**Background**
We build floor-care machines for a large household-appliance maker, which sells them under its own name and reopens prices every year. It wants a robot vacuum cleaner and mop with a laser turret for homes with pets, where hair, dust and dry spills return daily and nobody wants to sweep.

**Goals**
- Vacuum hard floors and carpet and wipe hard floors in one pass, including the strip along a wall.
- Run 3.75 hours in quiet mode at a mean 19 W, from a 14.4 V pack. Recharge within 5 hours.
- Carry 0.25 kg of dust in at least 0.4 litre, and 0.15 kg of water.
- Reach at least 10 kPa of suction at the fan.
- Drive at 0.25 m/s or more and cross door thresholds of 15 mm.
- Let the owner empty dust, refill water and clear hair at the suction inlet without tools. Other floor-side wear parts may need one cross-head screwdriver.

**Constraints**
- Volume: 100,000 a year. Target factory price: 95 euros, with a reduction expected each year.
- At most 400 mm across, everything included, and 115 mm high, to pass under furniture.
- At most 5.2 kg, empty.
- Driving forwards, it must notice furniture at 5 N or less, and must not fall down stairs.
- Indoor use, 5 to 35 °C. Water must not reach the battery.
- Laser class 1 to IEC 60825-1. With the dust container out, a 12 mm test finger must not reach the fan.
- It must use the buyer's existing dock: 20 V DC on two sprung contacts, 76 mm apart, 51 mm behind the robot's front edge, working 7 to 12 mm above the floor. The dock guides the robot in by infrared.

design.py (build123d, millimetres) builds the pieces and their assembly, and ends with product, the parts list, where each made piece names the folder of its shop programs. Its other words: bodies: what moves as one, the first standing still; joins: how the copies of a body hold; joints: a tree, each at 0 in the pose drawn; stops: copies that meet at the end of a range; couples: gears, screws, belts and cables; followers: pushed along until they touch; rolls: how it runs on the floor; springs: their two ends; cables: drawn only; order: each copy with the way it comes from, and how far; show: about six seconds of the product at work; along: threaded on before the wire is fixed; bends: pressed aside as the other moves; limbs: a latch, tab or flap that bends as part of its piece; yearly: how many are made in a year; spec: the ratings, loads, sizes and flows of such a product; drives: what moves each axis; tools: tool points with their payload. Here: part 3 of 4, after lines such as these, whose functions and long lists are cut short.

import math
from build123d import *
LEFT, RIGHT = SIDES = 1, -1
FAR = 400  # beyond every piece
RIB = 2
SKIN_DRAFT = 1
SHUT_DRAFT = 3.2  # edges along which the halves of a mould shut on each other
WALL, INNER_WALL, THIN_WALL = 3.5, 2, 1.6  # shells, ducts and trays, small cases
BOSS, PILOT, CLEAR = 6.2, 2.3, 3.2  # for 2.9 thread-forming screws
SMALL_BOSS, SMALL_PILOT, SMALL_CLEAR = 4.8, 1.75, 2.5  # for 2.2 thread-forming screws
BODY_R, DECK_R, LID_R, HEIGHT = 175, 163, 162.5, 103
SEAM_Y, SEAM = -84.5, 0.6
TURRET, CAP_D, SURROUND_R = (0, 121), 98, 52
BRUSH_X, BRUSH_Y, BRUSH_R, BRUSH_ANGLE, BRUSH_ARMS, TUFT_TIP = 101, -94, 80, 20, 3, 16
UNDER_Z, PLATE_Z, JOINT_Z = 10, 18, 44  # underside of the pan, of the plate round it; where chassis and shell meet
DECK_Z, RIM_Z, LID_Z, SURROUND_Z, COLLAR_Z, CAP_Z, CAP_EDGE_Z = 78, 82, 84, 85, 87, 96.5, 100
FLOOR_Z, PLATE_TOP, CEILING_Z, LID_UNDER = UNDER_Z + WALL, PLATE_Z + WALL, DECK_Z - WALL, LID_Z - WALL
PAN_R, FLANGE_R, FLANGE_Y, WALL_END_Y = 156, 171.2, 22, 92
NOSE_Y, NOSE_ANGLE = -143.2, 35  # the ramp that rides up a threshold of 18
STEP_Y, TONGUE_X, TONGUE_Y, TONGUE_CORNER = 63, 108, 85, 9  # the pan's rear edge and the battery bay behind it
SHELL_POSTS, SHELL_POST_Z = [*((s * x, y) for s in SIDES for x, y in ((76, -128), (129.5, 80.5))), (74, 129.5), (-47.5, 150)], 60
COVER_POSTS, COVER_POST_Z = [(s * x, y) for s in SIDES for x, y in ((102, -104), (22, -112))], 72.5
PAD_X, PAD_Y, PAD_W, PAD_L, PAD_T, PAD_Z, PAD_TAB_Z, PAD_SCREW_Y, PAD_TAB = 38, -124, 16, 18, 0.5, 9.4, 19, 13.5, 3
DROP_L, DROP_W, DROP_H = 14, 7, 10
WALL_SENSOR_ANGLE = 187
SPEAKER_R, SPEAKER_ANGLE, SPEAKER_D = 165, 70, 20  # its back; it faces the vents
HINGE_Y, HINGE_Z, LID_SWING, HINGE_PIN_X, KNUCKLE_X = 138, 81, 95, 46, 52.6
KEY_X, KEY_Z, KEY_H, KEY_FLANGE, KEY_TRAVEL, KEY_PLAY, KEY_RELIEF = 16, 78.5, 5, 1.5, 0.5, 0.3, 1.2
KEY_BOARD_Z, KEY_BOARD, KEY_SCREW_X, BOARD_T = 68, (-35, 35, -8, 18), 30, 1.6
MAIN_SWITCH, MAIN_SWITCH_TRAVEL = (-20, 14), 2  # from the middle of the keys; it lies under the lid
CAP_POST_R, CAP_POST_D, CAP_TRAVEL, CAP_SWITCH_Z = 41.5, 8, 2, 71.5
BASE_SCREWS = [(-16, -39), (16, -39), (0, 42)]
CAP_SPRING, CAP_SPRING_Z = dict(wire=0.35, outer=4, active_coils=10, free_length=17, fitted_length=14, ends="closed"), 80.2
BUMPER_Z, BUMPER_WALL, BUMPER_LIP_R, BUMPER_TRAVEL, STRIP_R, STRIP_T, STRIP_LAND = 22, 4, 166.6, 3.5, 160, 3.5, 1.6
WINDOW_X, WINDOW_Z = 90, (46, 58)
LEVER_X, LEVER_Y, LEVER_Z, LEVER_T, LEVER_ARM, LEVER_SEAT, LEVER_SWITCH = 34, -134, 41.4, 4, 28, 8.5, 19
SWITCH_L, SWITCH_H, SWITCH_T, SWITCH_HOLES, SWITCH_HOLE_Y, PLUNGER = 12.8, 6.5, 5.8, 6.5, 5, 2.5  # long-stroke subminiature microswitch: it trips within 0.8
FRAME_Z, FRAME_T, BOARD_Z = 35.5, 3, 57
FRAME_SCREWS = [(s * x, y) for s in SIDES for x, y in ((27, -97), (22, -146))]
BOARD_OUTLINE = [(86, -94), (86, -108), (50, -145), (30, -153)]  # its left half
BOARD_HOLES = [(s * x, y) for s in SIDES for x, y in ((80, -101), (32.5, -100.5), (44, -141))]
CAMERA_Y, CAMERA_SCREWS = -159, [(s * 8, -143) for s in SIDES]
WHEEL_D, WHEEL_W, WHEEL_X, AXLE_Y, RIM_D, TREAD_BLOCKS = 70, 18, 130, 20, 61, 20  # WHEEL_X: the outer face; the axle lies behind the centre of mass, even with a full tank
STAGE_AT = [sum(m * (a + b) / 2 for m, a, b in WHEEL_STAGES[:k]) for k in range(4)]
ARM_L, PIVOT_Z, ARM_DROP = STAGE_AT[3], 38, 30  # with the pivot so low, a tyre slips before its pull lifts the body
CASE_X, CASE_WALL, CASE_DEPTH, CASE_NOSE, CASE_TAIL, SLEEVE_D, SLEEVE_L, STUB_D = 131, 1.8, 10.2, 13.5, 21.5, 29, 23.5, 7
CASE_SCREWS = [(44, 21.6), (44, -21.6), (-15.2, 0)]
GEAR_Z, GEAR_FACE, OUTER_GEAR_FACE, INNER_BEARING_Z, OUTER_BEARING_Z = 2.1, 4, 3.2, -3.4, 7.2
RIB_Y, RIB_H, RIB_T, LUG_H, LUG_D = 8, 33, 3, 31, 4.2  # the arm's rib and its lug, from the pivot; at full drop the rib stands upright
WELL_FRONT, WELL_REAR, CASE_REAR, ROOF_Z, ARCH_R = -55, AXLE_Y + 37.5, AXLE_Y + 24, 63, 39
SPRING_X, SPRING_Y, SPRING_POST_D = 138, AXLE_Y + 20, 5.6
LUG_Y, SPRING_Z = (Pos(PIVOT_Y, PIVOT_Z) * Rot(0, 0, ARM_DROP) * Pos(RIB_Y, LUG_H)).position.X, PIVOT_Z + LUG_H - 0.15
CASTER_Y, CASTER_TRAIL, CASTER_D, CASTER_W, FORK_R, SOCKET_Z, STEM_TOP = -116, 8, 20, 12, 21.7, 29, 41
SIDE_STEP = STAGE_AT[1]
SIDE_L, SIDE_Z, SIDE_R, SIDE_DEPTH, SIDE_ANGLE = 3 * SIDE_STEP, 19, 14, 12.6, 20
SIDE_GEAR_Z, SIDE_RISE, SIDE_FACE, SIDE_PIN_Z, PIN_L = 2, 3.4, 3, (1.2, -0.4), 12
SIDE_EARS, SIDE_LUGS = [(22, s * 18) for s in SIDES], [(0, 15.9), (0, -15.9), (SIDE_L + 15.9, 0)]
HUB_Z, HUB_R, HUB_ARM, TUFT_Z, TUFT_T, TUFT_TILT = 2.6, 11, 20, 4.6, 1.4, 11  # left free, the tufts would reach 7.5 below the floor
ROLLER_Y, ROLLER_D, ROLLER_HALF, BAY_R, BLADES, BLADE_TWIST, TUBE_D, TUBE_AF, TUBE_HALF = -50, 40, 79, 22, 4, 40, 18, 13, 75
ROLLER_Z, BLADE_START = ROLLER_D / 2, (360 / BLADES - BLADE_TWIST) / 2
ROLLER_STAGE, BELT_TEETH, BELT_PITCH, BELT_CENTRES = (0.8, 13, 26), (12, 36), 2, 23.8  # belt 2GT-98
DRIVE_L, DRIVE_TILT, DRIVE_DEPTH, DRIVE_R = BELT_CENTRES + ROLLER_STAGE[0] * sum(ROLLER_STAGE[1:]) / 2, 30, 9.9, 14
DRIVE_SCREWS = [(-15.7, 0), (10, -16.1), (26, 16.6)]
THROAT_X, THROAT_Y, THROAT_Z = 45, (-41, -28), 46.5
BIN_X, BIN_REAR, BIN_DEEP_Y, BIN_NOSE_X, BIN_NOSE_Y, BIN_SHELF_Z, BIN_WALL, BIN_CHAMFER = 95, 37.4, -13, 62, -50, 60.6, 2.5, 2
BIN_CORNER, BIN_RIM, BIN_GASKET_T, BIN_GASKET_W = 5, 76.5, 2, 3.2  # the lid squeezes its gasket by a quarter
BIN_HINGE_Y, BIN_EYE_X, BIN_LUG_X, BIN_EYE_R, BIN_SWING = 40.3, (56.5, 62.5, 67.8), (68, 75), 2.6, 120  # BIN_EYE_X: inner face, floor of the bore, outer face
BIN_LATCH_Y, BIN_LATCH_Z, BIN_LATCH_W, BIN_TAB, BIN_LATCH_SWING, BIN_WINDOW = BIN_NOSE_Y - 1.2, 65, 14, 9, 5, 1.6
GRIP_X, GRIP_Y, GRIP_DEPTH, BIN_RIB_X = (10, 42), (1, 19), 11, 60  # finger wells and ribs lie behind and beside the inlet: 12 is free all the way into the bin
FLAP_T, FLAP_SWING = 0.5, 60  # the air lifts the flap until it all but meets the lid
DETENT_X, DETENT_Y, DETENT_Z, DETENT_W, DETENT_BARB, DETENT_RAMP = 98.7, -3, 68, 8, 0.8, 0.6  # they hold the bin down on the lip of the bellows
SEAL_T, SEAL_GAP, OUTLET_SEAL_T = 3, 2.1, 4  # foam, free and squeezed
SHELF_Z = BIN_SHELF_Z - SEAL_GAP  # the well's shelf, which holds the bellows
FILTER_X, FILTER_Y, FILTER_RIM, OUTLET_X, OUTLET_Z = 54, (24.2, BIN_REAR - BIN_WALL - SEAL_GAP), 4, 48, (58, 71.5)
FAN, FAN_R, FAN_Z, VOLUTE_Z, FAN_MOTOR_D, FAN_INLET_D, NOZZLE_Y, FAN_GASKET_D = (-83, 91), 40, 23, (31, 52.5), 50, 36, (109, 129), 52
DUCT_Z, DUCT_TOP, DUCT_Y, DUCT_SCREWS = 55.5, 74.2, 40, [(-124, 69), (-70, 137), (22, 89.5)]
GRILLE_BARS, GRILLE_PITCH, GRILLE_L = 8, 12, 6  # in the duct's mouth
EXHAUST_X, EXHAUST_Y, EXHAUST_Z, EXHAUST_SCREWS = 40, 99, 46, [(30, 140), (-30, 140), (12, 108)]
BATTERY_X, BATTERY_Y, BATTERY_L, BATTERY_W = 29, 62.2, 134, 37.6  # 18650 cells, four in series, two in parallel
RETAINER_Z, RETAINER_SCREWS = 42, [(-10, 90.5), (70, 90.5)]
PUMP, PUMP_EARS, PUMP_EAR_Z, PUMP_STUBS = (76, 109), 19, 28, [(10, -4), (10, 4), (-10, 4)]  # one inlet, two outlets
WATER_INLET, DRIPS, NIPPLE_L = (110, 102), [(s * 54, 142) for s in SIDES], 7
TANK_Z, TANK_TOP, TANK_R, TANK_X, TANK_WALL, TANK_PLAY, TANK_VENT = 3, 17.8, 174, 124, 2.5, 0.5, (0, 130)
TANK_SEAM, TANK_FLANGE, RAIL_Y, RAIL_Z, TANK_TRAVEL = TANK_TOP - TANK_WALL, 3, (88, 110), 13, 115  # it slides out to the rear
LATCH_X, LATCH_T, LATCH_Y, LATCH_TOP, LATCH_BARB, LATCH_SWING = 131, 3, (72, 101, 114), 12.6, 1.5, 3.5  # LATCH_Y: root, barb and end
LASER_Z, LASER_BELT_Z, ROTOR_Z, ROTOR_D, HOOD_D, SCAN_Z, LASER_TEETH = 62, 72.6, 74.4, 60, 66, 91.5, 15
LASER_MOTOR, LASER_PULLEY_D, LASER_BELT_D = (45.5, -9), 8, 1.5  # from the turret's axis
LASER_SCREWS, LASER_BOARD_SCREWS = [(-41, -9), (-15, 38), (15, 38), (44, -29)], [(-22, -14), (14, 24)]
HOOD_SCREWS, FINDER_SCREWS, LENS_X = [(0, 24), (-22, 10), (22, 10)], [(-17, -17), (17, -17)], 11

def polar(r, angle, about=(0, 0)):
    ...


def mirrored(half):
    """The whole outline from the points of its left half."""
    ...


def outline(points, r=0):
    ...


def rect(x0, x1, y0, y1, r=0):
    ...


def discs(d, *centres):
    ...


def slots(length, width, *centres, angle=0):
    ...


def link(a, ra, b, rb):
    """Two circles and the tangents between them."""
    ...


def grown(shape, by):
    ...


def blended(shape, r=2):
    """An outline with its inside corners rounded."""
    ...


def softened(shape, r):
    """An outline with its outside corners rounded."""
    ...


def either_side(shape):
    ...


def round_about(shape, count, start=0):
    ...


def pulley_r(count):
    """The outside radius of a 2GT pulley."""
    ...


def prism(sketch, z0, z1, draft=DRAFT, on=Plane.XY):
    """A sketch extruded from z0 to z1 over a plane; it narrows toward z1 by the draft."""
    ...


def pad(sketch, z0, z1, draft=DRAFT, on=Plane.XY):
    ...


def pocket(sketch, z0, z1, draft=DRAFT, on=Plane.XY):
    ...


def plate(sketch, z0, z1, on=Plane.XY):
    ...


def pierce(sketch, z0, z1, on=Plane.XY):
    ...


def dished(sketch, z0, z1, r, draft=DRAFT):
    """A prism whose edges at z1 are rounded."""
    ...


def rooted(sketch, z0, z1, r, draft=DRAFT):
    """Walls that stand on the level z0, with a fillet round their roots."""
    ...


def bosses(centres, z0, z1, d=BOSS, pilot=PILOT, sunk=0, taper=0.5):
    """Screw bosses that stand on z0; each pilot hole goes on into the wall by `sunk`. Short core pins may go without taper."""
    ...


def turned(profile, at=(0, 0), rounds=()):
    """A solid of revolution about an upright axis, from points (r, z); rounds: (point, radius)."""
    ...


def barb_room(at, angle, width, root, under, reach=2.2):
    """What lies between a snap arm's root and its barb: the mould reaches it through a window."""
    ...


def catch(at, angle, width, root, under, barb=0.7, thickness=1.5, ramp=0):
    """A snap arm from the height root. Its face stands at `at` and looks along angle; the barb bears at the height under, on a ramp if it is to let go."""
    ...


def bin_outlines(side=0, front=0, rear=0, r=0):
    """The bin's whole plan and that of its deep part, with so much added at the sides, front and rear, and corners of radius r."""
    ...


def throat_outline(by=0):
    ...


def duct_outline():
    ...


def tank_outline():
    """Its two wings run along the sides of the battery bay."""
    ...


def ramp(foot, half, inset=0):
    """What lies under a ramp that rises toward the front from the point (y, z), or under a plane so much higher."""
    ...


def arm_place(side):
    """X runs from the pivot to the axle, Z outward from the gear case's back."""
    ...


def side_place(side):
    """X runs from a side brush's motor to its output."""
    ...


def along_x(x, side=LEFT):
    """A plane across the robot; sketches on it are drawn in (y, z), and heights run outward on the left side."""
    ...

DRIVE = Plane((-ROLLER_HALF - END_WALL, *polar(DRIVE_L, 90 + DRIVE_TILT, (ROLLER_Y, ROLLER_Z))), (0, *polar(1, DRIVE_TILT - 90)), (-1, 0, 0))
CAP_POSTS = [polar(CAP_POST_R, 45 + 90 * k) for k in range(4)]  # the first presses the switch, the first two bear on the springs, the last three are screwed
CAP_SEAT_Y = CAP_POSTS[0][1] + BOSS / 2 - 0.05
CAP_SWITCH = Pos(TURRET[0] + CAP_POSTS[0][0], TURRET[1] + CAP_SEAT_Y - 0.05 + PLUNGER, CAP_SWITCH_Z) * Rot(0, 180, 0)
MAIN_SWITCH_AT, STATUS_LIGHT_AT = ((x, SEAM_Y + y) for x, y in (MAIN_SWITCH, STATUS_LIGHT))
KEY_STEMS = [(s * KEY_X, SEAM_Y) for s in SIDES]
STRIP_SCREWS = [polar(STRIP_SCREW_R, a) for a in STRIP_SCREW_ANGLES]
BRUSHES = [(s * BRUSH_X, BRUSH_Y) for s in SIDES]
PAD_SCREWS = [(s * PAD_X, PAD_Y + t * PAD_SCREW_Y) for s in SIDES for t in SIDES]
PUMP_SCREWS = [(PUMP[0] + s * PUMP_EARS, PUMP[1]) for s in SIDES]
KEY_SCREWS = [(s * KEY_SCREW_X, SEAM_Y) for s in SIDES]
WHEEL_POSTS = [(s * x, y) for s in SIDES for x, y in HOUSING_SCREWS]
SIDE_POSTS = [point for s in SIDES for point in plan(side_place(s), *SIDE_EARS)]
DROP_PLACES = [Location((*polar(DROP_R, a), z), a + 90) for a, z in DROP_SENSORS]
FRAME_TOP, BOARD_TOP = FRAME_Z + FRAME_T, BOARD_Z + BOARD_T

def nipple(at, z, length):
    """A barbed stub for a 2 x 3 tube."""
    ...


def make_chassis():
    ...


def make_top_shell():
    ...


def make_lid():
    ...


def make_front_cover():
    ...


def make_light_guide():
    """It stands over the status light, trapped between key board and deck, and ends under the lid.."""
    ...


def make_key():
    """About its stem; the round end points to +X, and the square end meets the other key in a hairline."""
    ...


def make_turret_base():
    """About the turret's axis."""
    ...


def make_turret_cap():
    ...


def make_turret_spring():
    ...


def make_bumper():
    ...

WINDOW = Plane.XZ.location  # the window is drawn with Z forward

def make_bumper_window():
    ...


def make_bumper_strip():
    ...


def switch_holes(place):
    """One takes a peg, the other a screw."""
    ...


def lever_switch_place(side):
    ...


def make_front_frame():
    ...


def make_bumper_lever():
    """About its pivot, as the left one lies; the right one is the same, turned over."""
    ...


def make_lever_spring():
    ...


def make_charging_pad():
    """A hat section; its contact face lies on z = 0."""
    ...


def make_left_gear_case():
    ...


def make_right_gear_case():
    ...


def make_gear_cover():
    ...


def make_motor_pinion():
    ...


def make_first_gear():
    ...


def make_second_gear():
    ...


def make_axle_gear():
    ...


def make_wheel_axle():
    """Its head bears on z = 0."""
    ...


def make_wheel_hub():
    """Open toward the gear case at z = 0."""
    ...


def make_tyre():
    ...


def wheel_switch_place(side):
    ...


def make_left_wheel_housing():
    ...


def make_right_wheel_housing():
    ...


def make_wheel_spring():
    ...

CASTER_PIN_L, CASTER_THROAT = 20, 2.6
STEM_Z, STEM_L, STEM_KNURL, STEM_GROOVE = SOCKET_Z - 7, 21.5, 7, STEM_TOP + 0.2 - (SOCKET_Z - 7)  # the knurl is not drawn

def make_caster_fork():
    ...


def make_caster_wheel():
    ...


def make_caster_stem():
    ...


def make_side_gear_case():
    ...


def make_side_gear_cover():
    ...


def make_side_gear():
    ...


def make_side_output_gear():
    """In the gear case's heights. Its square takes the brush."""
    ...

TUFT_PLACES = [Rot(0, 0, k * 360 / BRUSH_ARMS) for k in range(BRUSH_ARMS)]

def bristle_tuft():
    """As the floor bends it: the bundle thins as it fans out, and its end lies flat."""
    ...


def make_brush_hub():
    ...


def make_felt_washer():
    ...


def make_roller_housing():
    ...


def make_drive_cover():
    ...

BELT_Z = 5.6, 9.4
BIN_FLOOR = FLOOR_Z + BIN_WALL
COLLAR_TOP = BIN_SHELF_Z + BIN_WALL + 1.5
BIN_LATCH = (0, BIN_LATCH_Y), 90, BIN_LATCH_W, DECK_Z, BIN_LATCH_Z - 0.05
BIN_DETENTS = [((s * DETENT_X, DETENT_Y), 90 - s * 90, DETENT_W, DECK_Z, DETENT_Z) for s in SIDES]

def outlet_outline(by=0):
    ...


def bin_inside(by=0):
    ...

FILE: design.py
def make_bin():
    with BuildPart() as tub:
        for shape, z in zip(bin_outlines(r=BIN_CORNER), (BIN_SHELF_Z, FLOOR_Z)):
            pad(shape, DECK_Z, z, SKIN_DRAFT)
        chamfer(tub.faces().sort_by(Axis.Z)[0].edges(), BIN_CHAMFER)
        face = BIN_DEEP_Y + (DECK_Z - BIN_SHELF_Z) * math.tan(math.radians(SKIN_DRAFT))  # a fillet under the shelf
        add(rooted(rect(BIN_CORNER - BIN_X + 1, BIN_X - BIN_CORNER - 1, face, face + 1), BIN_SHELF_Z, BIN_SHELF_Z - 2, BIN_WALL / 2, SKIN_DRAFT))
        pad(rect(-BIN_LATCH_W / 2 - 1, BIN_LATCH_W / 2 + 1, BIN_LATCH_Y + 0.05, BIN_NOSE_Y + 1.5), DECK_Z, BIN_LATCH_Z, 0.5)  # the lid's latch catches under this
        for shape, z in zip(bin_inside(), (BIN_SHELF_Z + BIN_WALL, BIN_FLOOR)):
            add(dished(shape, DECK_Z, z, BIN_WALL / 2, SKIN_DRAFT), mode=Mode.SUBTRACT)
        pierce(rect(-FAR, FAR, -FAR, FAR), BIN_RIM, DECK_Z)
        # hinge lugs
        lug = discs(2 * BIN_EYE_R, (BIN_HINGE_Y, BIN_RIM)) + outline([(BIN_REAR - 1, BIN_RIM), (BIN_HINGE_Y + BIN_EYE_R, BIN_RIM), (BIN_HINGE_Y + 1.5, BIN_RIM - 3), (BIN_REAR - 1, BIN_RIM - 7)])
        for s in SIDES:
            plate(lug - discs(1.96, (BIN_HINGE_Y, BIN_RIM)), s * BIN_LUG_X[0], s * BIN_LUG_X[1], along_x(0))
        # inlet collar, the seat of the flap
        add(rooted(throat_outline(1.6) + rect(-THROAT_X, THROAT_X, THROAT_Y[0] - 4, THROAT_Y[0]), BIN_SHELF_Z + BIN_WALL, COLLAR_TOP, 0.8, 0))
        pocket(throat_outline(), BIN_SHELF_Z, COLLAR_TOP)
        # guides that wedge the filter's seal against the rear wall, and the outlet behind it
        guides = prism(either_side(rect(FILTER_X - FILTER_RIM, FILTER_X + 2, FILTER_Y[0] - 1.8, BIN_REAR - 1.3)), BIN_FLOOR, BIN_RIM - 1, 0.5)
        add((guides - prism(rect(-FILTER_X - 0.2, FILTER_X + 0.2, FILTER_Y[0] - 0.03, FAR), DECK_Z, FLOOR_Z, SKIN_DRAFT)).solids())
        pierce(outlet_outline(), BIN_WALL + 1 - BIN_REAR, -FAR, Plane.XZ)
    return tub.part


def thumb_tab(z0, z1):
    """Its sides lie flush with the latch's."""
    flush = prism(rect(-BIN_LATCH_W / 2, BIN_LATCH_W / 2, BIN_LATCH_Y - BIN_TAB - 0.8, BIN_LATCH_Y - 0.2), DECK_Z, SHELF_Z, SHUT_DRAFT)
    return flush & prism(rect(-FAR, FAR, -FAR, FAR), z0, z1, 0)


def finger_wells(by=0):
    top = DECK_Z + INNER_WALL
    left = dished(rect(GRIP_X[0] - by, GRIP_X[1] + by, GRIP_Y[0] - by, GRIP_Y[1] + by, 6 + by), top, top - GRIP_DEPTH - by, 3 + by, 2)
    return [left, left.mirror(Plane.YZ)]


def make_bin_lid():
    top = DECK_Z + INNER_WALL
    heel = (BIN_HINGE_Y - BIN_REAR + 0.1) / -math.cos(math.radians(BIN_SWING))  # it stops the open lid on the rear wall
    eye = discs(2 * BIN_EYE_R) + outline([(-4, top - BIN_RIM), (-4, DECK_Z - BIN_RIM), (-BIN_EYE_R, DECK_Z - BIN_RIM), (-BIN_EYE_R, 0), (heel, 0), (heel, DECK_Z - BIN_RIM), (BIN_EYE_R, top - BIN_RIM)])
    with BuildPart() as lid:
        tabs = rect(-BIN_LATCH_W / 2 - 3, BIN_LATCH_W / 2 + 3, BIN_LATCH_Y - 1.7, 0) + rect(-DETENT_X, DETENT_X, DETENT_Y - DETENT_W / 2, DETENT_Y + DETENT_W / 2)
        plate(bin_outlines(r=BIN_CORNER)[0] + tabs, DECK_Z, top)
        add(finger_wells(INNER_WALL))
        underside = lid.faces().filter_by_position(Axis.Z, DECK_Z - 0.01, DECK_Z + 0.01).sort_by(SortBy.AREA)[-1]
        fillet(underside.inner_wires().edges(), INNER_WALL / 2)
        # the rim inside the gasket and the ribs keep it flat against gasket and suction; none crosses the flap or the way from it
        skirt, middle = grown(bin_outlines()[0], -BIN_GASKET_W - 1), sum(GRIP_Y) / 2
        ribs = rect(-FAR, FAR, middle - 0.8, middle + 0.8) + either_side(rect(BIN_RIB_X - 0.8, BIN_RIB_X + 0.8, -FAR, FAR))
        cells = Sketch() + [softened(Sketch([cell]), 1.2) for cell in (grown(skirt, -THIN_WALL) - ribs).faces()]
        add(rooted(softened(skirt, 2.8) - cells - rect(-FILTER_X - 3, FILTER_X + 3, FILTER_Y[0], FAR), DECK_Z, DECK_Z - 6, 0.8))
        add(finger_wells(), mode=Mode.SUBTRACT)
        for s in SIDES:
            plate(Pos(BIN_HINGE_Y, BIN_RIM) * eye, s * BIN_EYE_X[0], s * BIN_EYE_X[2], along_x(0))
            pierce(discs(2.15, (BIN_HINGE_Y, BIN_RIM)), s * BIN_EYE_X[1], s * BIN_EYE_X[2], along_x(0))
        pierce(Sketch() + [barb_room(*latch, BIN_WINDOW) for latch in (BIN_LATCH, *BIN_DETENTS)], DECK_Z, top)
        add([catch(*detent, DETENT_BARB, 1.3, DETENT_RAMP) for detent in BIN_DETENTS])
        # a thumb under the tab frees the latch and lifts the lid
        add([catch(*BIN_LATCH, 0.8), thumb_tab(BIN_LATCH_Z - 2.6, BIN_LATCH_Z - 0.6)])
    return lid.part


def make_bin_gasket():
    with BuildPart() as gasket:
        rim = bin_outlines(r=BIN_CORNER)[0]
        plate(rim - grown(rim, -BIN_GASKET_W), 0, BIN_GASKET_T)
    return gasket.part


def make_inlet_flap():
    """Its front edge is stuck to the collar. It falls shut when the fan stops."""
    with BuildPart() as flap:
        plate(rect(-THROAT_X - 1.5, THROAT_X + 1.5, THROAT_Y[0] - 4, THROAT_Y[1] + 1.5, 1), 0, FLAP_T)
    return flap.part


def make_outlet_seal():
    with BuildPart() as seal:
        plate(outlet_outline(2.6) - outlet_outline(-1.4), 0, OUTLET_SEAL_T)
    return seal.part


# Air way behind the bin


def duct_room(by=0):
    return grown(duct_outline(), by - INNER_WALL) + rect(-OUTLET_X - 1 - by, OUTLET_X + 1 + by, DUCT_Y - 1, DUCT_Y + 8)


def make_duct():
    floor = DUCT_Z + INNER_WALL
    towards = FAN, FAN, (DUCT_SCREWS[2][0], 74)
    ears = [link(at, 4, toward, 5) for at, toward in zip(DUCT_SCREWS, towards)]
    with BuildPart() as duct:
        pad(duct_outline(), DUCT_Z, DUCT_TOP - INNER_WALL)
        plate(Sketch() + ears, DUCT_Z, floor)
        pad((Sketch() + [link(at, 0.9, toward, 0.9) for at, toward in zip(DUCT_SCREWS, towards)]) - discs(7, *DUCT_SCREWS), floor, floor + 6)  # their ribs
        add(dished(duct_room(0.2), DUCT_TOP - INNER_WALL, floor, INNER_WALL / 2), mode=Mode.SUBTRACT)
        pierce(discs(FAN_INLET_D + 1, FAN) + discs(CLEAR, *DUCT_SCREWS), DUCT_Z, floor)
        # the grille keeps fingers from the fan while the bin is out, and props the cover against the suction
        bars = [((k - (GRILLE_BARS - 1) / 2) * GRILLE_PITCH, DUCT_Y + 0.5 + GRILLE_L / 2) for k in range(GRILLE_BARS)]
        pad(slots(GRILLE_L, THIN_WALL, *bars, angle=90), floor, DUCT_TOP - INNER_WALL)
    return duct.part


def make_duct_cover():
    z = DUCT_TOP - INNER_WALL
    with BuildPart() as cover:
        plate(duct_outline(), z, DUCT_TOP)
        plate((grown(duct_outline(), -INNER_WALL) - grown(duct_outline(), -INNER_WALL - 1.2)) - rect(-OUTLET_X - 8, FAR, 0, DUCT_Y + 11), z, z - 1.5)  # locates it for welding
    return cover.part


def make_fan_seat():
    r, top = FAN_MOTOR_D / 2, VOLUTE_Z[0] - PLATE_TOP
    with BuildPart() as seat:
        add(turned([(8, 0), (r + 2.9, 0), (r + 3.1, top), (r + 0.1, top), (r, FAN_Z - PLATE_TOP), (8, FAN_Z - PLATE_TOP)]))
    return seat.part


def make_fan_gasket():
    with BuildPart() as gasket:
        plate(discs(FAN_GASKET_D) - discs(FAN_INLET_D + 0.4), 0, SEAL_T)
    return gasket.part


def make_exhaust_cover():
    with BuildPart() as cover:
        plate(rect(-EXHAUST_X - 2.4, EXHAUST_X + 2.4, EXHAUST_Y - 2.4, FAR) & discs(2 * FLANGE_R - 1), EXHAUST_Z, EXHAUST_Z + INNER_WALL)
        add(rooted(rect(-EXHAUST_X + 2, EXHAUST_X - 2, 148.4, 150), EXHAUST_Z, EXHAUST_Z - 5, 0.5))  # keeps the foam at the vents
        pierce(discs(CLEAR, *EXHAUST_SCREWS) + discs(11.4, SHELL_POSTS[-1]), EXHAUST_Z, EXHAUST_Z + INNER_WALL)
    return cover.part


def make_exhaust_foam():
    with BuildPart() as foam:
        plate(rect(-EXHAUST_X, EXHAUST_X, 0, EXHAUST_Z - PLATE_TOP, 1), 0, 10)
    return foam.part


def battery_room():
    half = BATTERY_L / 2 + 0.4
    return prism(rect(BATTERY_X - half, BATTERY_X + half, DUCT_Y, BATTERY_Y + BATTERY_W / 2 + 0.4), RETAINER_Z, FLOOR_Z + BATTERY_W)


def behind_retainer_front():
    """The retainer's end walls stop on the front face of this."""
    return prism(rect(-FAR, FAR, DUCT_Y + 3.2, FAR), RETAINER_Z, DUCT_Z, SHUT_DRAFT)


def make_battery_retainer():
    under, back, half = FLOOR_Z + BATTERY_W, BATTERY_Y + BATTERY_W / 2, BATTERY_L / 2 + 3
    with BuildPart() as retainer:
        add(prism(rect(BATTERY_X - half, BATTERY_X + half, DUCT_Y, back + 3, 2), RETAINER_Z, under + 2.6) & behind_retainer_front())
        plate(Sketch() + [link(at, 4, (at[0], back), 4) for at in RETAINER_SCREWS], RETAINER_Z, RETAINER_Z + 2.5)
        add(battery_room(), mode=Mode.SUBTRACT)
        pierce(slots(24, 6, *((BATTERY_X + 22 * (k - 2.5), BATTERY_Y) for k in range(6)), angle=90), under, under + 2.6)
        pierce(discs(CLEAR, *RETAINER_SCREWS), RETAINER_Z, RETAINER_Z + 2.5)
    return retainer.part


# Water tank

TANK_FLOOR = TANK_Z + TANK_WALL
PLUG_END = TANK_FLOOR + 1
TANK_RAMP = (UNDER_Z + 0.5 - TANK_Z) / math.tan(math.radians(NOSE_ANGLE))


def tank_ramps(inset=0):
    """They lead a threshold from the pan's underside down to the cloth."""
    edges = (TONGUE_X + TANK_PLAY + inset, TONGUE_Y), (LATCH_X + 5, STEP_Y)  # half width and y: behind the battery bay, and at the wings' tips
    return [ramp((y + TANK_PLAY + TANK_RAMP, TANK_Z), FAR, inset) & prism(rect(-half, half, y - 1, FAR), 0, PLATE_TOP, SHUT_DRAFT) for half, y in edges]


def tank_inside(by=0):
    return softened(grown(tank_outline(), -TANK_WALL - by), 1.8 - by)

def make_tank():
    (root, barb, end), back = LATCH_Y, LATCH_X - LATCH_T
    crook = root - LATCH_T / 2
    latch = blended(outline([(TANK_X - 1, crook - LATCH_T), (LATCH_X, crook - LATCH_T), (LATCH_X, end), (back, end + 2), (back, crook), (TANK_X - 1, crook)]), LATCH_T / 2)
    tooth = outline([(LATCH_X - 0.6, barb - 8), (LATCH_X + LATCH_BARB, barb - 1), (LATCH_X + LATCH_BARB, barb), (LATCH_X - 1.5, barb), (LATCH_X - 1.5, barb - 8)])
    with BuildPart() as tank:
        pad(tank_outline(), TANK_Z, TANK_SEAM, SKIN_DRAFT)
        pad(either_side(latch), TANK_Z, LATCH_TOP)  # both are squeezed at their ends to pull it out
        pad(either_side(tooth), TANK_Z, LATCH_TOP)
        add(dished(tank_inside(), TANK_SEAM, TANK_FLOOR, TANK_WALL / 2) - tank_ramps(TANK_WALL), mode=Mode.SUBTRACT)
        add(tank_ramps(), mode=Mode.SUBTRACT)
        add(rooted(discs(9, *DRIPS), TANK_FLOOR, TANK_SEAM, 1).solids())  # dry shafts, through which the water drips on the cloth
        pocket(discs(5.4, *DRIPS), TANK_Z, TANK_SEAM)
        add(rooted(either_side(rect(24, 24 + RIB, 102, 158) + rect(76, 76 + RIB, 102, 138)), TANK_FLOOR, TANK_SEAM, 1).solids())  # baffles
    return tank.part


def make_tank_top():
    with BuildPart() as top:
        flange = outline([(TANK_X - 8, STEP_Y + 0.05), (TANK_X - 1, STEP_Y + 0.05), (TANK_X + TANK_FLANGE, STEP_Y + 8), (TANK_X + TANK_FLANGE, RAIL_Y[1] + 6), (TANK_X - 8, RAIL_Y[1] + 6)])
        plate(grown(tank_outline(), -0.25) + either_side(flange), TANK_SEAM, TANK_TOP)  # its flanges run in the rails and stop at the pan
        plate(tank_inside(0.15) - grown(tank_outline(), -TANK_WALL - 1.6), TANK_SEAM, TANK_SEAM - 1.5)  # locates it for welding
        pierce(Pos(*WATER_INLET) * (discs(18.6) + rect(-24, 0, -5, 5, 3)), TANK_TOP, TANK_TOP - 1.2)
        pierce(discs(14, WATER_INLET) + discs(5.4, *DRIPS) + discs(1, TANK_VENT), TANK_TOP, TANK_SEAM)
    return top.part


def make_tank_plug():
    """It snaps into the filling hole and reaches down as the suction tube; its lip seals under the chassis, round the water inlet."""
    with BuildPart() as plug:
        add(turned([(1.8, TANK_TOP - 0.6), (3, PLATE_Z + 0.4), (3.7, PLATE_Z + 0.4), (5, TANK_TOP), (9, TANK_TOP), (9, TANK_TOP - 1.2), (7.3, TANK_TOP - 1.2), (7.3, TANK_SEAM), (7.8, TANK_SEAM - 0.5),
                    (6.4, TANK_SEAM - 2), (5.2, TANK_SEAM - 2), (5.1, TANK_TOP - 1.6), (3.4, TANK_TOP - 1.6), (3.1, PLUG_END), (1.7, PLUG_END)]))
        plate(rect(-18, -6, -3.5, 3.5, 2), TANK_TOP, TANK_TOP - 1.2)  # pull tab
    return plug.part


# Laser unit, about the turret's axis

BEARING_Z = LASER_Z + INNER_WALL + 0.5


def make_laser_frame():
    top = LASER_Z + INNER_WALL
    motor_screws = [(LASER_MOTOR[0], LASER_MOTOR[1] + s * 8.5) for s in SIDES]
    with BuildPart() as frame:
        plate(discs(HOOD_D + 5) + link((0, 0), 24, LASER_MOTOR, 12) + [link((0, 0), 12, at, 4) for at in LASER_SCREWS], LASER_Z, top)
        pad(discs(41), top, BEARING_Z + 6.5)
        pierce(discs(37.2), BEARING_Z, BEARING_Z + 7)  # bearing 6805, bonded: a press would pinch its thin rings
        pierce(discs(33.5), LASER_Z, BEARING_Z)
        bosses(LASER_BOARD_SCREWS, LASER_Z, LASER_Z - 3, SMALL_BOSS, SMALL_PILOT, INNER_WALL)
        pierce(discs(CLEAR, *LASER_SCREWS) + discs(6.5, LASER_MOTOR) + discs(2.2, *motor_screws) + rect(-33, -23, -3, 3), LASER_Z, top)  # the optical fork rises through the window
    return frame.part


def make_laser_rotor():
    r, under = ROTOR_D / 2, ROTOR_Z - INNER_WALL
    step = 360 / LASER_TEETH
    tooth = lambda angle, width: Rot(0, 0, angle) * outline([polar(r - 2.8, -width / 2), polar(r - 1.2, -width / 2), polar(r - 1.2, width / 2), polar(r - 2.8, width / 2)])
    with BuildPart() as rotor:
        add(turned([(10.4, ROTOR_Z), (r, ROTOR_Z), (r, LASER_BELT_Z - 0.8), (r + 1.6, LASER_BELT_Z - 1.8), (r + 1.6, LASER_BELT_Z - 2.6), (r - 3, LASER_BELT_Z - 2.6), (r - 3, under), (14.2, under),
                    (14.2, BEARING_Z + 7), (12.4, BEARING_Z + 7), (12.4, BEARING_Z + 0.5), (12.2, BEARING_Z), (10.6, BEARING_Z)]))
        plate(Sketch() + [tooth(k * step, step / 2 if k else step / 4) for k in range(LASER_TEETH)], LASER_BELT_Z - 2.6, LASER_BELT_Z - 5.6)  # the narrow one marks zero
        pierce(discs(SMALL_CLEAR, *HOOD_SCREWS, *FINDER_SCREWS), under, ROTOR_Z)
    return rotor.part


def lens_holes():
    return discs(8, *((s * LENS_X, SCAN_Z) for s in SIDES))


def make_laser_hood():
    top = CAP_Z + 1.5
    with BuildPart() as hood:
        add(dished(discs(HOOD_D), ROTOR_Z, top, 1.5 * THIN_WALL, SKIN_DRAFT))
        add(dished(discs(HOOD_D - 2 * THIN_WALL), ROTOR_Z, top - THIN_WALL, THIN_WALL / 2, SKIN_DRAFT), mode=Mode.SUBTRACT)
        bosses(HOOD_SCREWS, top - THIN_WALL, ROTOR_Z, SMALL_BOSS, SMALL_PILOT, -14)
        pierce(lens_holes(), 20, FAR, Plane.XZ)
    return hood.part


PULLEY_Z, PULLEY_L, PULLEY_D, PULLEY_BORE, PULLEY_GROOVE = 67.6, 6.5, 10, 1.95, 1.6


def make_laser_pulley():
    groove, r = LASER_BELT_Z - PULLEY_Z, PULLEY_D / 2
    with BuildPart() as pulley:
        add(turned([(PULLEY_BORE / 2, 0), (r, 0), (r, groove - PULLEY_GROOVE / 2), (LASER_PULLEY_D / 2, groove - PULLEY_GROOVE / 2), (LASER_PULLEY_D / 2, groove + PULLEY_GROOVE / 2), (r, groove + PULLEY_GROOVE / 2), (r, PULLEY_L), (PULLEY_BORE / 2, PULLEY_L)]))
    return pulley.part


# Circuit boards, bare

INLET_TAB = [(38, BOARD_OUTLINE[0][1]), (38, -76), (BOARD_OUTLINE[0][0], -76)]  # for the battery's plug, fuse and switch
BOARD_CORNERS = [*mirrored(BOARD_OUTLINE)[1:], *INLET_TAB]
SLANT = math.degrees(math.atan2(BOARD_OUTLINE[1][1] - BOARD_OUTLINE[2][1], BOARD_OUTLINE[1][0] - BOARD_OUTLINE[2][0]))
REAR_ROW, SECOND_ROW, FRONT_ROW, KEY_SOCKET = -98.5, -106, -142.5, (29.5, 11)


def by_slant(along, inside, side=LEFT):
    """A point by the board's slanted edge, measured from its rear end."""
    x, y = polar(inside, SLANT + 90, polar(-along, SLANT, BOARD_OUTLINE[1]))
    return side * x, y


SOCKETS = {  # place and angle
    "battery": ((77, -89), 0), "thermistor": ((13.5, REAR_ROW), 0), "keys": ((42.3, REAR_ROW), 0), "turret": ((53, REAR_ROW), 0), "fan": ((-48.3, REAR_ROW), 0), "roller": ((-14, REAR_ROW), 0),
    "laser": ((54.5, SECOND_ROW), 0), "pump": ((64.3, SECOND_ROW), 0), "speaker": ((71, SECOND_ROW), 0), "wall": ((-66, SECOND_ROW), 0),
    "middle drop": ((31, FRONT_ROW), 0), "camera": ((-31, FRONT_ROW), 0),
}
for hand, side in (("left", LEFT), ("right", RIGHT)):
    SOCKETS |= {f"{hand} wheel": ((side * 66.7, REAR_ROW), 90 + side * 90), f"{hand} bumper": ((side * 24, REAR_ROW), 0)}
    SOCKETS |= {f"{hand} {name}": (by_slant(along, 4.5, side), side * SLANT) for name, along in (("drop", 9.5), ("pad", 33), ("brush", 43))}


def make_main_board():
    with BuildPart() as board:
        plate(outline(BOARD_CORNERS) - discs(CLEAR, *BOARD_HOLES), 0, BOARD_T)
    return board.part


def make_key_board():
    with BuildPart() as board:
        plate(rect(*KEY_BOARD) - discs(SMALL_CLEAR, (KEY_SCREW_X, 0), (-KEY_SCREW_X, 0)), 0, BOARD_T)
        pierce(discs(1.5, *((MAIN_SWITCH[0] + s * 4.1, MAIN_SWITCH[1]) for s in SIDES)), 0, BOARD_T)  # for the lugs of the main switch
    return board.part


# Bought parts


def pan_screw(d, length, head_d, head_h, tip_d, tip_l):
    with BuildPart() as screw:
        add(turned([(0, -length), (tip_d / 2, -length), (d / 2, tip_l - length), (d / 2, 0), (head_d / 2, 0), (head_d / 2, head_h * 0.55), (head_d * 0.32, head_h), (0, head_h)]))
        pierce(round_about(rect(-0.45 * d, 0.45 * d, -0.1 * d, 0.1 * d), 4), head_h, head_h / 2)
    return screw.part


def tapping_screw(d, length):
    return pan_screw(d, length, 1.9 * d, 0.83 * d, 0.2 * d, 0.8 * d)


def machine_screw(d, length):
    return pan_screw(d, length, {2: 4, 2.5: 5, 3: 5.6}[d], 0.8 * d, 0.76 * d, 0.12 * d)


def dowel(d, length):
    r, c = d / 2, d / 10
    return turned([(0, 0), (r - c, 0), (r, c), (r, length - c), (r - c, length), (0, length)])


def ring(bore, outside, width):
    return turned([(bore / 2, 0), (outside / 2, 0), (outside / 2, width), (bore / 2, width)])


def bearing(bore, outside, width):
    """Its inner and its outer ring."""
    race = bore + 0.32 * (outside - bore)
    return ring(bore, race, width), ring(race + 0.4, outside, width)


def e_clip():
    with BuildPart() as clip:
        plate(discs(9) - discs(4) - rect(0, 5, -1.67, 1.67), 0, 0.7)
    return clip.part


def motor_can(d, length, boss_d, boss_h, shaft_d, screw_d, screw_pitch):
    """A brushed motor; its face lies on z = 0 and its shaft points to +Z."""
    with BuildPart() as can:
        plate(discs(d), 0, -length)
        chamfer(can.edges().filter_by(GeomType.CIRCLE), 0.5)
        plate(discs(boss_d), 0, boss_h)
        plate(rect(-1, 1, 8, 8.5) + rect(-1, 1, -8.5, -8), -length, -length - 1)  # terminals
        pierce(discs(shaft_d + 0.1), boss_h, -length)
        pierce(discs(screw_d, (0, screw_pitch / 2), (0, -screw_pitch / 2)), 0, -4)
    return can.part


def motor_threads(d, pitch, screw_pitch):
    return [{"male": False, "d": d, "pitch": pitch, "from": [0, s * screw_pitch / 2, 0], "to": [0, s * screw_pitch / 2, -4]} for s in SIDES]


def motor_shaft(d, back, front):
    return Solid.make_cylinder(d / 2, back + front, Plane.XY.offset(-back))  # without its knurl


WHEEL_MOTOR_L, SIDE_MOTOR_L, ROLLER_MOTOR_L, LASER_MOTOR_L = 30.8, 18.3, 38, 12.3


def wheel_motor():
    with BuildPart() as motor:
        add(motor_can(24.4, WHEEL_MOTOR_L, 6.4, 1.6, 2, 3, 17))
        plate(discs(22) - discs(4), -WHEEL_MOTOR_L, -WHEEL_MOTOR_L - 1.1)  # encoder board
        plate(rect(-10.5, -7.5, -4.5, 4.5), -WHEEL_MOTOR_L - 1.1, -WHEEL_MOTOR_L - 3.6)  # its socket
    return motor.part


def wheel_motor_rotor():
    with BuildPart() as rotor:
        add(motor_shaft(2, WHEEL_MOTOR_L + 1.5, 6.2))
        plate(discs(13), -WHEEL_MOTOR_L - 1.5, -WHEEL_MOTOR_L - 3.3)  # the encoder's magnet
    return rotor.part


def fan_housing():
    z0, z1 = VOLUTE_Z
    y0, y1 = (y - FAN[1] for y in NOZZLE_Y)
    mouth = -EXHAUST_X + 2 - FAN[0]
    with BuildPart() as housing:
        volute = [(FAN_R - 2, z0), (FAN_R, z0 + 2), (FAN_R, z1 - 3.5), (FAN_R - 3.5, z1)]
        add(turned([(2.6, FAN_Z), (FAN_MOTOR_D / 2, FAN_Z), (FAN_MOTOR_D / 2, z0), *volute, (FAN_INLET_D / 2, z1), (FAN_INLET_D / 2, DUCT_Z + 1.5), (2.6, DUCT_Z + 1.5)]))
        plate(discs(FAN_GASKET_D + 4), z1, DUCT_Z - SEAL_GAP)  # the gasket's seat
        plate(rect(0, mouth, y0, y1), z0, EXHAUST_Z - 0.2)
        pierce(discs(2 * FAN_R - 6) + rect(0, mouth, y0 + 1.5, y1 - 1.5), z0 + 2, EXHAUST_Z - 1.7)
        pierce(discs(2 * FAN_R - 10), z0 + 2, z1 - 2)
        pierce(discs(FAN_INLET_D - 3), z0 + 2, DUCT_Z + 1.5)
    return housing.part


def fan_impeller():
    z0, z1 = VOLUTE_Z[0] + 3, VOLUTE_Z[1] - 5
    vane = (discs(52, (2, 14)) - discs(50, (2, 14))) & (discs(64) - discs(26)) & rect(0, FAR, -FAR, 14)  # curved backward: it turns clockwise from above, toward the nozzle
    with BuildPart() as impeller:
        add(turned([(0, FAN_Z + 1), (2.5, FAN_Z + 1), (2.5, z0), (32, z0), (32, z0 + 1.5), (8, z0 + 1.5), (3, z0 + 9), (0, z0 + 9)]))
        plate(round_about(vane, 9), z0 + 1.5, z1)
        plate(discs(64) - discs(31), z1, z1 + 1.2)
    return impeller.part


def battery():
    half = BATTERY_W / 2
    with BuildPart() as pack:
        plate(rect(-half, half, 0, BATTERY_W, 9), -BATTERY_L / 2, BATTERY_L / 2, along_x(0))
    return pack.part


def pump():
    with BuildPart() as unit:
        plate(rect(-14, 14, -10, 10, 4), PLATE_TOP, PLATE_TOP + 13)
        plate(rect(-6, 6, -5, 5, 3), PLATE_TOP + 13, PLATE_TOP + 30)  # its motor
        plate(slots(2 * PUMP_EARS + 7, 7) - discs(CLEAR, (PUMP_EARS, 0), (-PUMP_EARS, 0)), PUMP_EAR_Z, PUMP_EAR_Z + 2)
        add([nipple(at, PLATE_TOP + 13, NIPPLE_L) for at in PUMP_STUBS])
    return unit.part


def speaker():
    r = SPEAKER_D / 2
    return turned([(0, 0), (r, 0), (r, 4.5), (r - 1.5, 4.5), (4, 3), (0, 3.8)])


def infrared_sensor():
    """It looks along -Z from z = 0."""
    with BuildPart() as sensor:
        plate(rect(-DROP_L / 2, DROP_L / 2, -DROP_W / 2, DROP_W / 2), 0, DROP_H)
        plate(rect(-DROP_L / 2 - 1, DROP_L / 2 + 1, -DROP_W / 2, DROP_W / 2), WALL, WALL + 1.5)
        pierce(discs(4.5, (-3.3, 0), (3.3, 0)), 0, 0.6)
    return sensor.part


def camera_module():
    with BuildPart() as module:
        plate(rect(-15, 15, CAMERA_Y, CAMERA_Y + 12, 1), FRAME_TOP, WINDOW_Z[1] - 2.5)
        plate(rect(-12, 12, CAMERA_Y + 11, CAMERA_SCREWS[0][1] + 3) - discs(SMALL_CLEAR, *CAMERA_SCREWS), FRAME_TOP + 6, FRAME_TOP + 7.5)
        plate(discs(7, (0, 51.5)) + discs(5, (-11, 51.5), (11, 51.5)) + discs(3.4, (-5.8, 48.4), (5.8, 48.4)), -CAMERA_Y, 2 - CAMERA_Y, Plane.XZ)  # lens, dock receivers, lamps
    return module.part


def microswitch():
    """It lies on its side; its plunger points to -Y."""
    with BuildPart() as switch:
        plate(rect(-SWITCH_L / 2, SWITCH_L / 2, 0, SWITCH_H) - discs(2.1, *((s * SWITCH_HOLES / 2, SWITCH_HOLE_Y) for s in SIDES)), 0, SWITCH_T)
        plate(Sketch() + [rect(x - 0.4, x + 0.4, SWITCH_H, SWITCH_H + 3) for x in (-5.08, 0, 5.08)], 2.6, 3.2)
        pierce(rect(-0.7, 0.7, 0, PLUNGER + 1.1), 1.4, 4.4)
    return switch.part


def switch_plunger():
    return prism(rect(-0.65, 0.65, -PLUNGER, 1.1), 1.45, 4.35, 0)


def tact_switch():
    with BuildPart() as switch:
        plate(rect(-3, 3, -3, 3), 0, 3.6)
        pierce(discs(3.6), 3.6, 1.5)
    return switch.part


def slide_switch():
    with BuildPart() as switch:
        plate(rect(-4.3, 4.3, -2.2, 2.2), 0, 4.7)
        pierce(rect(-MAIN_SWITCH_TRAVEL / 2 - 1.05, MAIN_SWITCH_TRAVEL / 2 + 1.05, -1.05, 1.05), 4.7, 2)
    return switch.part


def switch_knob():
    """It stands at "on"."""
    return prism(Pos(MAIN_SWITCH_TRAVEL / 2, 0) * rect(-1, 1, -1, 1), 2.05, 8.7, 0)


FILTER_PORT = FILTER_X - FILTER_RIM - 1.4, BIN_FLOOR + FILTER_RIM + 0.3, DECK_Z - FILTER_RIM - 2.2  # half width, foot and head


def dust_filter():
    """Its frame is a wedge."""
    (half, foot, head), (y0, y1) = FILTER_PORT, FILTER_Y
    folds = [(k * half / 20 - half, y0 + 1.4 + k % 2 * (y1 - y0 - 3.8)) for k in range(41)]
    with BuildPart() as cartridge:
        pad(rect(-FILTER_X, FILTER_X, y0, y1), DECK_Z - 0.25, BIN_FLOOR, SKIN_DRAFT)
        pierce(rect(-half, half, y0, y1) - outline([*folds, *((x, y + 1) for x, y in reversed(folds))]), foot, head)
    return cartridge.part


def filter_seal():
    half, foot, head = FILTER_PORT
    port = rect(-half, half, DECK_Z - head, DECK_Z - foot, 1)
    return Pos(0, FILTER_Y[1], DECK_Z - 0.25) * Rot(-90 - SKIN_DRAFT, 0, 0) * prism(Pos(0, -0.25) * (grown(port, FILTER_RIM) - port), 0, SEAL_T, 0)


def range_finder():
    with BuildPart() as module:
        plate(rect(-20, 20, -22, 4, 2), ROTOR_Z, SCAN_Z + 4.5)
        plate(discs(7, *((s * LENS_X, SCAN_Z) for s in SIDES)), 22, 25.5, Plane.XZ)
        pierce(discs(2, *FINDER_SCREWS), ROTOR_Z, ROTOR_Z + 4)
    return module.part


def laser_board():
    top = LASER_Z - 3
    with BuildPart() as board:
        plate(rect(-34, 22, -20, 29, 4) - discs(SMALL_CLEAR, *LASER_BOARD_SCREWS), top, top - BOARD_T)
        plate(discs(18) - discs(8), top, ROTOR_Z - 3)  # the coil that feeds the rotor
        plate(rect(-32.5, -23.5, -2.5, 2.5), top, LASER_BELT_Z - 3.2)  # optical fork
        pierce(rect(-29.6, -26.4, -3, 3), LASER_BELT_Z - 6.5, LASER_BELT_Z)
    return board.part


def laser_belt():
    r = LASER_BELT_D / 2
    run = link((0, 0), ROTOR_D / 2 + r, LASER_MOTOR, LASER_PULLEY_D / 2 + r).wire()
    return Solid.sweep(Plane(run @ 0, z_dir=run % 0) * discs(LASER_BELT_D).face(), run)


def roller_belt():
    band = lambda by: link((0, 0), pulley_r(BELT_TEETH[0]) + by, (BELT_CENTRES, 0), pulley_r(BELT_TEETH[1]) + by)
    return prism(band(0.7) - band(0), *BELT_Z, 0)  # without its teeth


def mop_cloth():
    return prism(grown(tank_outline(), -1) & rect(-FAR, FAR, TONGUE_Y + TANK_PLAY + TANK_RAMP, FAR), 0, TANK_Z, 0) - tank_ramps()


# Where the copies stand

UP, DOWN = Rot(0, 0, 0), Rot(180, 0, 0)
ARMS, SIDE_DRIVES = [arm_place(s) for s in SIDES], [side_place(s) for s in SIDES]
BRUSH_PLACES = [Location((*at, 0), 90 - s * (90 - BRUSH_ANGLE)) for s, at in zip(SIDES, BRUSHES)]
AXLES = [arm * Pos(ARM_L, 0) for arm in ARMS]
WHEEL_Z = WHEEL_X - CASE_X
LASER, CASTER, ROLLER_DRIVE = Pos(*TURRET), Pos(0, CASTER_Y), DRIVE.location
ROLLER = Plane((0, ROLLER_Y, ROLLER_Z), (0, 1, 0), (1, 0, 0)).location
SIDE_MOTORS = [drive * Pos(0, 0, SIDE_DEPTH + THIN_WALL) * DOWN for drive in SIDE_DRIVES]
LASER_DRIVE = LASER * Pos(*LASER_MOTOR, LASER_Z)
SWITCHES = [wheel_switch_place(s) for s in SIDES] + [lever_switch_place(s) for s in SIDES] + [CAP_SWITCH]
TACT_SWITCHES = [Pos(*at, KEY_BOARD_Z + BOARD_T) for at in KEY_STEMS]
MAIN_SWITCH_PLACE = Pos(*MAIN_SWITCH_AT, KEY_BOARD_Z + BOARD_T)
INNER_BEARINGS, OUTER_BEARINGS = ([axle * Pos(0, 0, z) for axle in AXLES] for z in (INNER_BEARING_Z, OUTER_BEARING_Z))


def spots(points, z, way=UP, place=Pos()):
    return [place * Pos(x, y, z) * way for x, y in points]


SCREWS = {
    "Screw": {  # 2.9 x 9.5
        "wheel housings": spots(WHEEL_POSTS, PIVOT_Z + 2.5),
        "springs": spots([(s * SPRING_X, SPRING_Y) for s in SIDES], SPRING_Z + 1.5),
        "side drives": spots(SIDE_POSTS, SIDE_Z + 2.5),
        "frame": spots(FRAME_SCREWS, FRAME_TOP),
        "levers": spots([(s * LEVER_X, LEVER_Y) for s in SIDES], LEVER_Z + LEVER_T / 2 + 0.8),
        "board": spots(BOARD_HOLES, BOARD_TOP),
        "retainer": spots(RETAINER_SCREWS, RETAINER_Z + 2.5),
        "pump": spots(PUMP_SCREWS, PUMP_EAR_Z + 2),
        "exhaust": spots(EXHAUST_SCREWS, EXHAUST_Z + INNER_WALL),
        "duct": spots(DUCT_SCREWS, DUCT_Z + INNER_WALL),
        "cover": spots(COVER_POSTS, COVER_POST_Z - 2, DOWN),
        "laser": spots(LASER_SCREWS, LASER_Z, DOWN, LASER),
        "turret base": spots(BASE_SCREWS, CEILING_Z, DOWN, LASER),
        "turret cap": spots(CAP_POSTS[1:], CEILING_Z - 1.1, DOWN, LASER),
        "shell": spots(SHELL_POSTS, SHELL_POST_Z - 2.5, DOWN),
    },
    "Small screw": {  # 2.2 x 6.5
        "left arm": spots(CASE_SCREWS, CASE_DEPTH + CASE_WALL, UP, ARMS[0]),
        "right arm": spots(CASE_SCREWS, CASE_DEPTH + CASE_WALL, UP, ARMS[1]),
        "left side": spots(SIDE_LUGS, SIDE_DEPTH + THIN_WALL, UP, SIDE_DRIVES[0]),
        "right side": spots(SIDE_LUGS, SIDE_DEPTH + THIN_WALL, UP, SIDE_DRIVES[1]),
        "left brush": spots(BRUSHES[:1], HUB_Z + 2.4, DOWN),
        "right brush": spots(BRUSHES[1:], HUB_Z + 2.4, DOWN),
        "drive cover": spots(DRIVE_SCREWS, DRIVE_DEPTH + THIN_WALL, UP, ROLLER_DRIVE),
        "pads": spots(PAD_SCREWS, PAD_TAB_Z + PAD_T),
        "camera": spots(CAMERA_SCREWS, FRAME_TOP + 7.5),
        "key board": spots(KEY_SCREWS, KEY_BOARD_Z, DOWN),
        "laser board": spots(LASER_BOARD_SCREWS, LASER_Z - 3 - BOARD_T, DOWN, LASER),
        "hood": spots(HOOD_SCREWS, ROTOR_Z - INNER_WALL, DOWN, LASER),
        "strip": spots(STRIP_SCREWS, BUMPER_Z - STRIP_LAND, DOWN),
    },
    "Switch screw": {
        "wheel switches": spots(mirrored(switch_holes(SWITCHES[0])[1:]), ROOF_Z + SWITCH_T),
        "bumper switches": spots([switch_holes(place)[1] for place in SWITCHES[2:4]], FRAME_TOP + SWITCH_T),
        "turret switch": spots(switch_holes(CAP_SWITCH)[1:], CAP_SWITCH_Z - SWITCH_T, DOWN),
    },
    "Wheel motor screw": {name: spots([(0, 8.5), (0, -8.5)], CASE_WALL, UP, arm) for name, arm in zip(("left motor", "right motor"), ARMS)},
    "Roller motor screw": {"roller motor": spots([(0, 8), (0, -8)], 0, UP, ROLLER_DRIVE)},
    "Small motor screw": {
        "left side motor": spots([(0, 8.5), (0, -8.5)], THIN_WALL, UP, SIDE_MOTORS[0]),
        "right side motor": spots([(0, 8.5), (0, -8.5)], THIN_WALL, UP, SIDE_MOTORS[1]),
        "laser motor": spots([(0, 8.5), (0, -8.5)], INNER_WALL, UP, LASER_DRIVE),
        "finder": spots(FINDER_SCREWS, ROTOR_Z - INNER_WALL, DOWN, LASER),
    },
}


def copies(piece, *places):
    return [place * piece for place in places]


def all_screws(kind, screw):
    return [place * screw for places in SCREWS[kind].values() for place in places]


if __name__ == "__main__":
    axle_inner, axle_outer = bearing(5, 11, 5)
    end_inner, end_outer = bearing(4, 9, 4)
    roller_inner, roller_outer = bearing(3, 7, 3)
    socket_inner, socket_outer = bearing(12, 18, 4)
    laser_inner, laser_outer = bearing(25, 37, 7)
    assembly = Compound(children=[
        make_chassis(),  # Chassis-1
        make_top_shell(),  # Top shell-1
        make_lid(),  # Lid-1
        *copies(dowel(3, 20), *(Pos(s * HINGE_PIN_X, HINGE_Y, HINGE_Z) * Rot(0, s * 90, 0) for s in SIDES)),  # Hinge pin
        make_front_cover(),  # Front cover-1
        Pos(*STATUS_LIGHT_AT) * make_light_guide(),  # Light guide-1
        *copies(make_key(), *(Location((s * KEY_X, SEAM_Y, KEY_Z), 90 - s * 90) for s in SIDES)),  # Key
        Pos(0, SEAM_Y, KEY_BOARD_Z) * make_key_board(),  # Key board-1
        *copies(tact_switch(), *TACT_SWITCHES),  # Tact switch
        *copies(motor_shaft(3.5, -2, 5), *TACT_SWITCHES),  # Tact switch stem
        MAIN_SWITCH_PLACE * slide_switch(),  # Main switch-1
        MAIN_SWITCH_PLACE * switch_knob(),  # Main switch knob-1
        LASER * make_turret_base(),  # Turret base-1
        LASER * make_turret_cap(),  # Turret cap-1
        *copies(make_turret_spring(), *(LASER * Pos(x, CAP_SEAT_Y, CAP_SPRING_Z) * Rot(-90, 0, 0) for x, _ in CAP_POSTS[:2])),  # Turret spring
        *copies(ring(3.2, 9, 0.8), *spots(CAP_POSTS[1:], CEILING_Z - 1.1, UP, LASER)),  # Turret washer
        make_bumper(),  # Bumper-1
        WINDOW * make_bumper_window(),  # Bumper window-1
        make_bumper_strip(),  # Bumper strip-1
        make_front_frame(),  # Front frame-1
        *copies(make_bumper_lever(), *(Pos(s * LEVER_X, LEVER_Y, LEVER_Z) * Rot(0, 90 - s * 90, 0) for s in SIDES)),  # Bumper lever
        *copies(make_lever_spring(), *(Pos(s * (LEVER_X - 1.75), LEVER_Y + LEVER_SEAT, LEVER_Z) * Rot(0, -s * 90, 0) for s in SIDES)),  # Lever spring
        *copies(ring(3.2, 7, 0.5), *(place * Pos(0, 0, -0.5) for place in SCREWS["Screw"]["levers"] + SCREWS["Screw"]["springs"])),  # Washer
        *copies(microswitch(), *SWITCHES),  # Microswitch
        *copies(switch_plunger(), *SWITCHES),  # Microswitch plunger
        camera_module(),  # Camera module-1
        *copies(infrared_sensor(), *DROP_PLACES),  # Drop sensor
        Rot(0, 0, WALL_SENSOR_ANGLE) * along_x(DECK_R - 0.4, RIGHT).location * Pos(0, DROP_W / 2 + 0.1 - JOINT_Z) * infrared_sensor(),  # Wall sensor-1
        *copies(make_charging_pad(), *(Pos(s * PAD_X, PAD_Y, PAD_Z) for s in SIDES)),  # Charging pad
        Pos(0, 0, BOARD_Z) * make_main_board(),  # Main board-1
        make_left_wheel_housing(),  # Left wheel housing-1
        make_right_wheel_housing(),  # Right wheel housing-1
        ARMS[0] * make_left_gear_case(),  # Left gear case-1
        ARMS[1] * make_right_gear_case(),  # Right gear case-1
        *copies(make_gear_cover(), *ARMS),  # Gear cover
        *copies(wheel_motor(), *ARMS),  # Wheel motor
        *copies(wheel_motor_rotor(), *ARMS),  # Wheel motor rotor
        *copies(make_motor_pinion(), *(arm * Pos(0, 0, GEAR_Z) for arm in ARMS), *(motor * Pos(0, 0, 2) for motor in SIDE_MOTORS)),  # Motor pinion
        *copies(make_first_gear(), *(arm * Pos(STAGE_AT[1], 0, GEAR_Z) for arm in ARMS)),  # First gear
        *copies(make_second_gear(), *(arm * Pos(STAGE_AT[2], 0, GEAR_Z) for arm in ARMS)),  # Second gear
        *copies(make_axle_gear(), *(axle * Pos(0, 0, GEAR_Z) for axle in AXLES)),  # Axle gear
        *copies(dowel(2, PIN_L), *(arm * Pos(x, 0, 0.6) for arm in ARMS for x in STAGE_AT[1:3]), *(drive * Pos(k * SIDE_STEP, 0, z) for drive in SIDE_DRIVES for k, z in enumerate(SIDE_PIN_Z, 1))),  # Gear pin
        *copies(make_wheel_axle(), *(axle * Pos(0, 0, WHEEL_Z - WHEEL_W + 2) for axle in AXLES)),  # Wheel axle
        *copies(axle_inner, *INNER_BEARINGS),  # Axle bearing inner ring
        *copies(axle_outer, *INNER_BEARINGS),  # Axle bearing outer ring
        *copies(end_inner, *OUTER_BEARINGS),  # Axle end bearing inner ring
        *copies(end_outer, *OUTER_BEARINGS),  # Axle end bearing outer ring
        *copies(make_wheel_hub(), *(axle * Pos(0, 0, WHEEL_Z) for axle in AXLES)),  # Wheel hub
        *copies(make_tyre(), *(axle * Pos(0, 0, WHEEL_Z) for axle in AXLES)),  # Tyre
        *copies(make_wheel_spring(), *(Pos(s * SPRING_X, LUG_Y + LUG_D / 2, SPRING_Z) * Rot(-90, 0, 0) for s in SIDES)),  # Wheel spring
        CASTER * make_caster_fork(),  # Caster fork-1
        CASTER * Pos(0, CASTER_TRAIL, CASTER_D / 2) * Rot(0, 90, 0) * make_caster_wheel(),  # Caster wheel-1
        CASTER * Pos(-CASTER_PIN_L / 2, CASTER_TRAIL, CASTER_D / 2) * Rot(0, 90, 0) * dowel(3, CASTER_PIN_L),  # Caster pin-1
        CASTER * Pos(0, 0, STEM_Z) * make_caster_stem(),  # Caster stem-1
        CASTER * Pos(0, 0, STEM_Z + STEM_GROOVE + 0.02) * e_clip(),  # Caster clip-1
        *copies(make_side_gear_case(), *SIDE_DRIVES),  # Side gear case
        *copies(make_side_gear_cover(), *SIDE_DRIVES),  # Side gear cover
        *copies(motor_can(24.4, SIDE_MOTOR_L, 6.4, 1.4, 2, 2, 17), *SIDE_MOTORS),  # Side motor
        *copies(motor_shaft(2, SIDE_MOTOR_L, 6), *SIDE_MOTORS),  # Side motor rotor
        *copies(make_side_gear(), *(drive * Pos(k * SIDE_STEP, 0, SIDE_GEAR_Z + (2 - k) * SIDE_RISE) for drive in SIDE_DRIVES for k in (1, 2))),  # Side gear
        *copies(make_side_output_gear(), *(drive * Pos(SIDE_L, 0) for drive in SIDE_DRIVES)),  # Side output gear

        *copies(make_felt_washer(), *(Pos(*at, HUB_Z + 9.4) for at in BRUSHES)),  # Felt washer
        *copies(make_brush_hub(), *BRUSH_PLACES),  # Brush hub
        *copies(bristle_tuft(), *(brush * tuft for brush in BRUSH_PLACES for tuft in TUFT_PLACES)),  # Bristle tuft
        make_roller_housing(),  # Roller housing-1
        ROLLER_DRIVE * make_drive_cover(),  # Drive cover-1
        ROLLER_DRIVE * Pos(0, 0, -INNER_WALL) * motor_can(27.7, ROLLER_MOTOR_L, 10, 2, 2.3, 2.5, 16),  # Roller motor-1
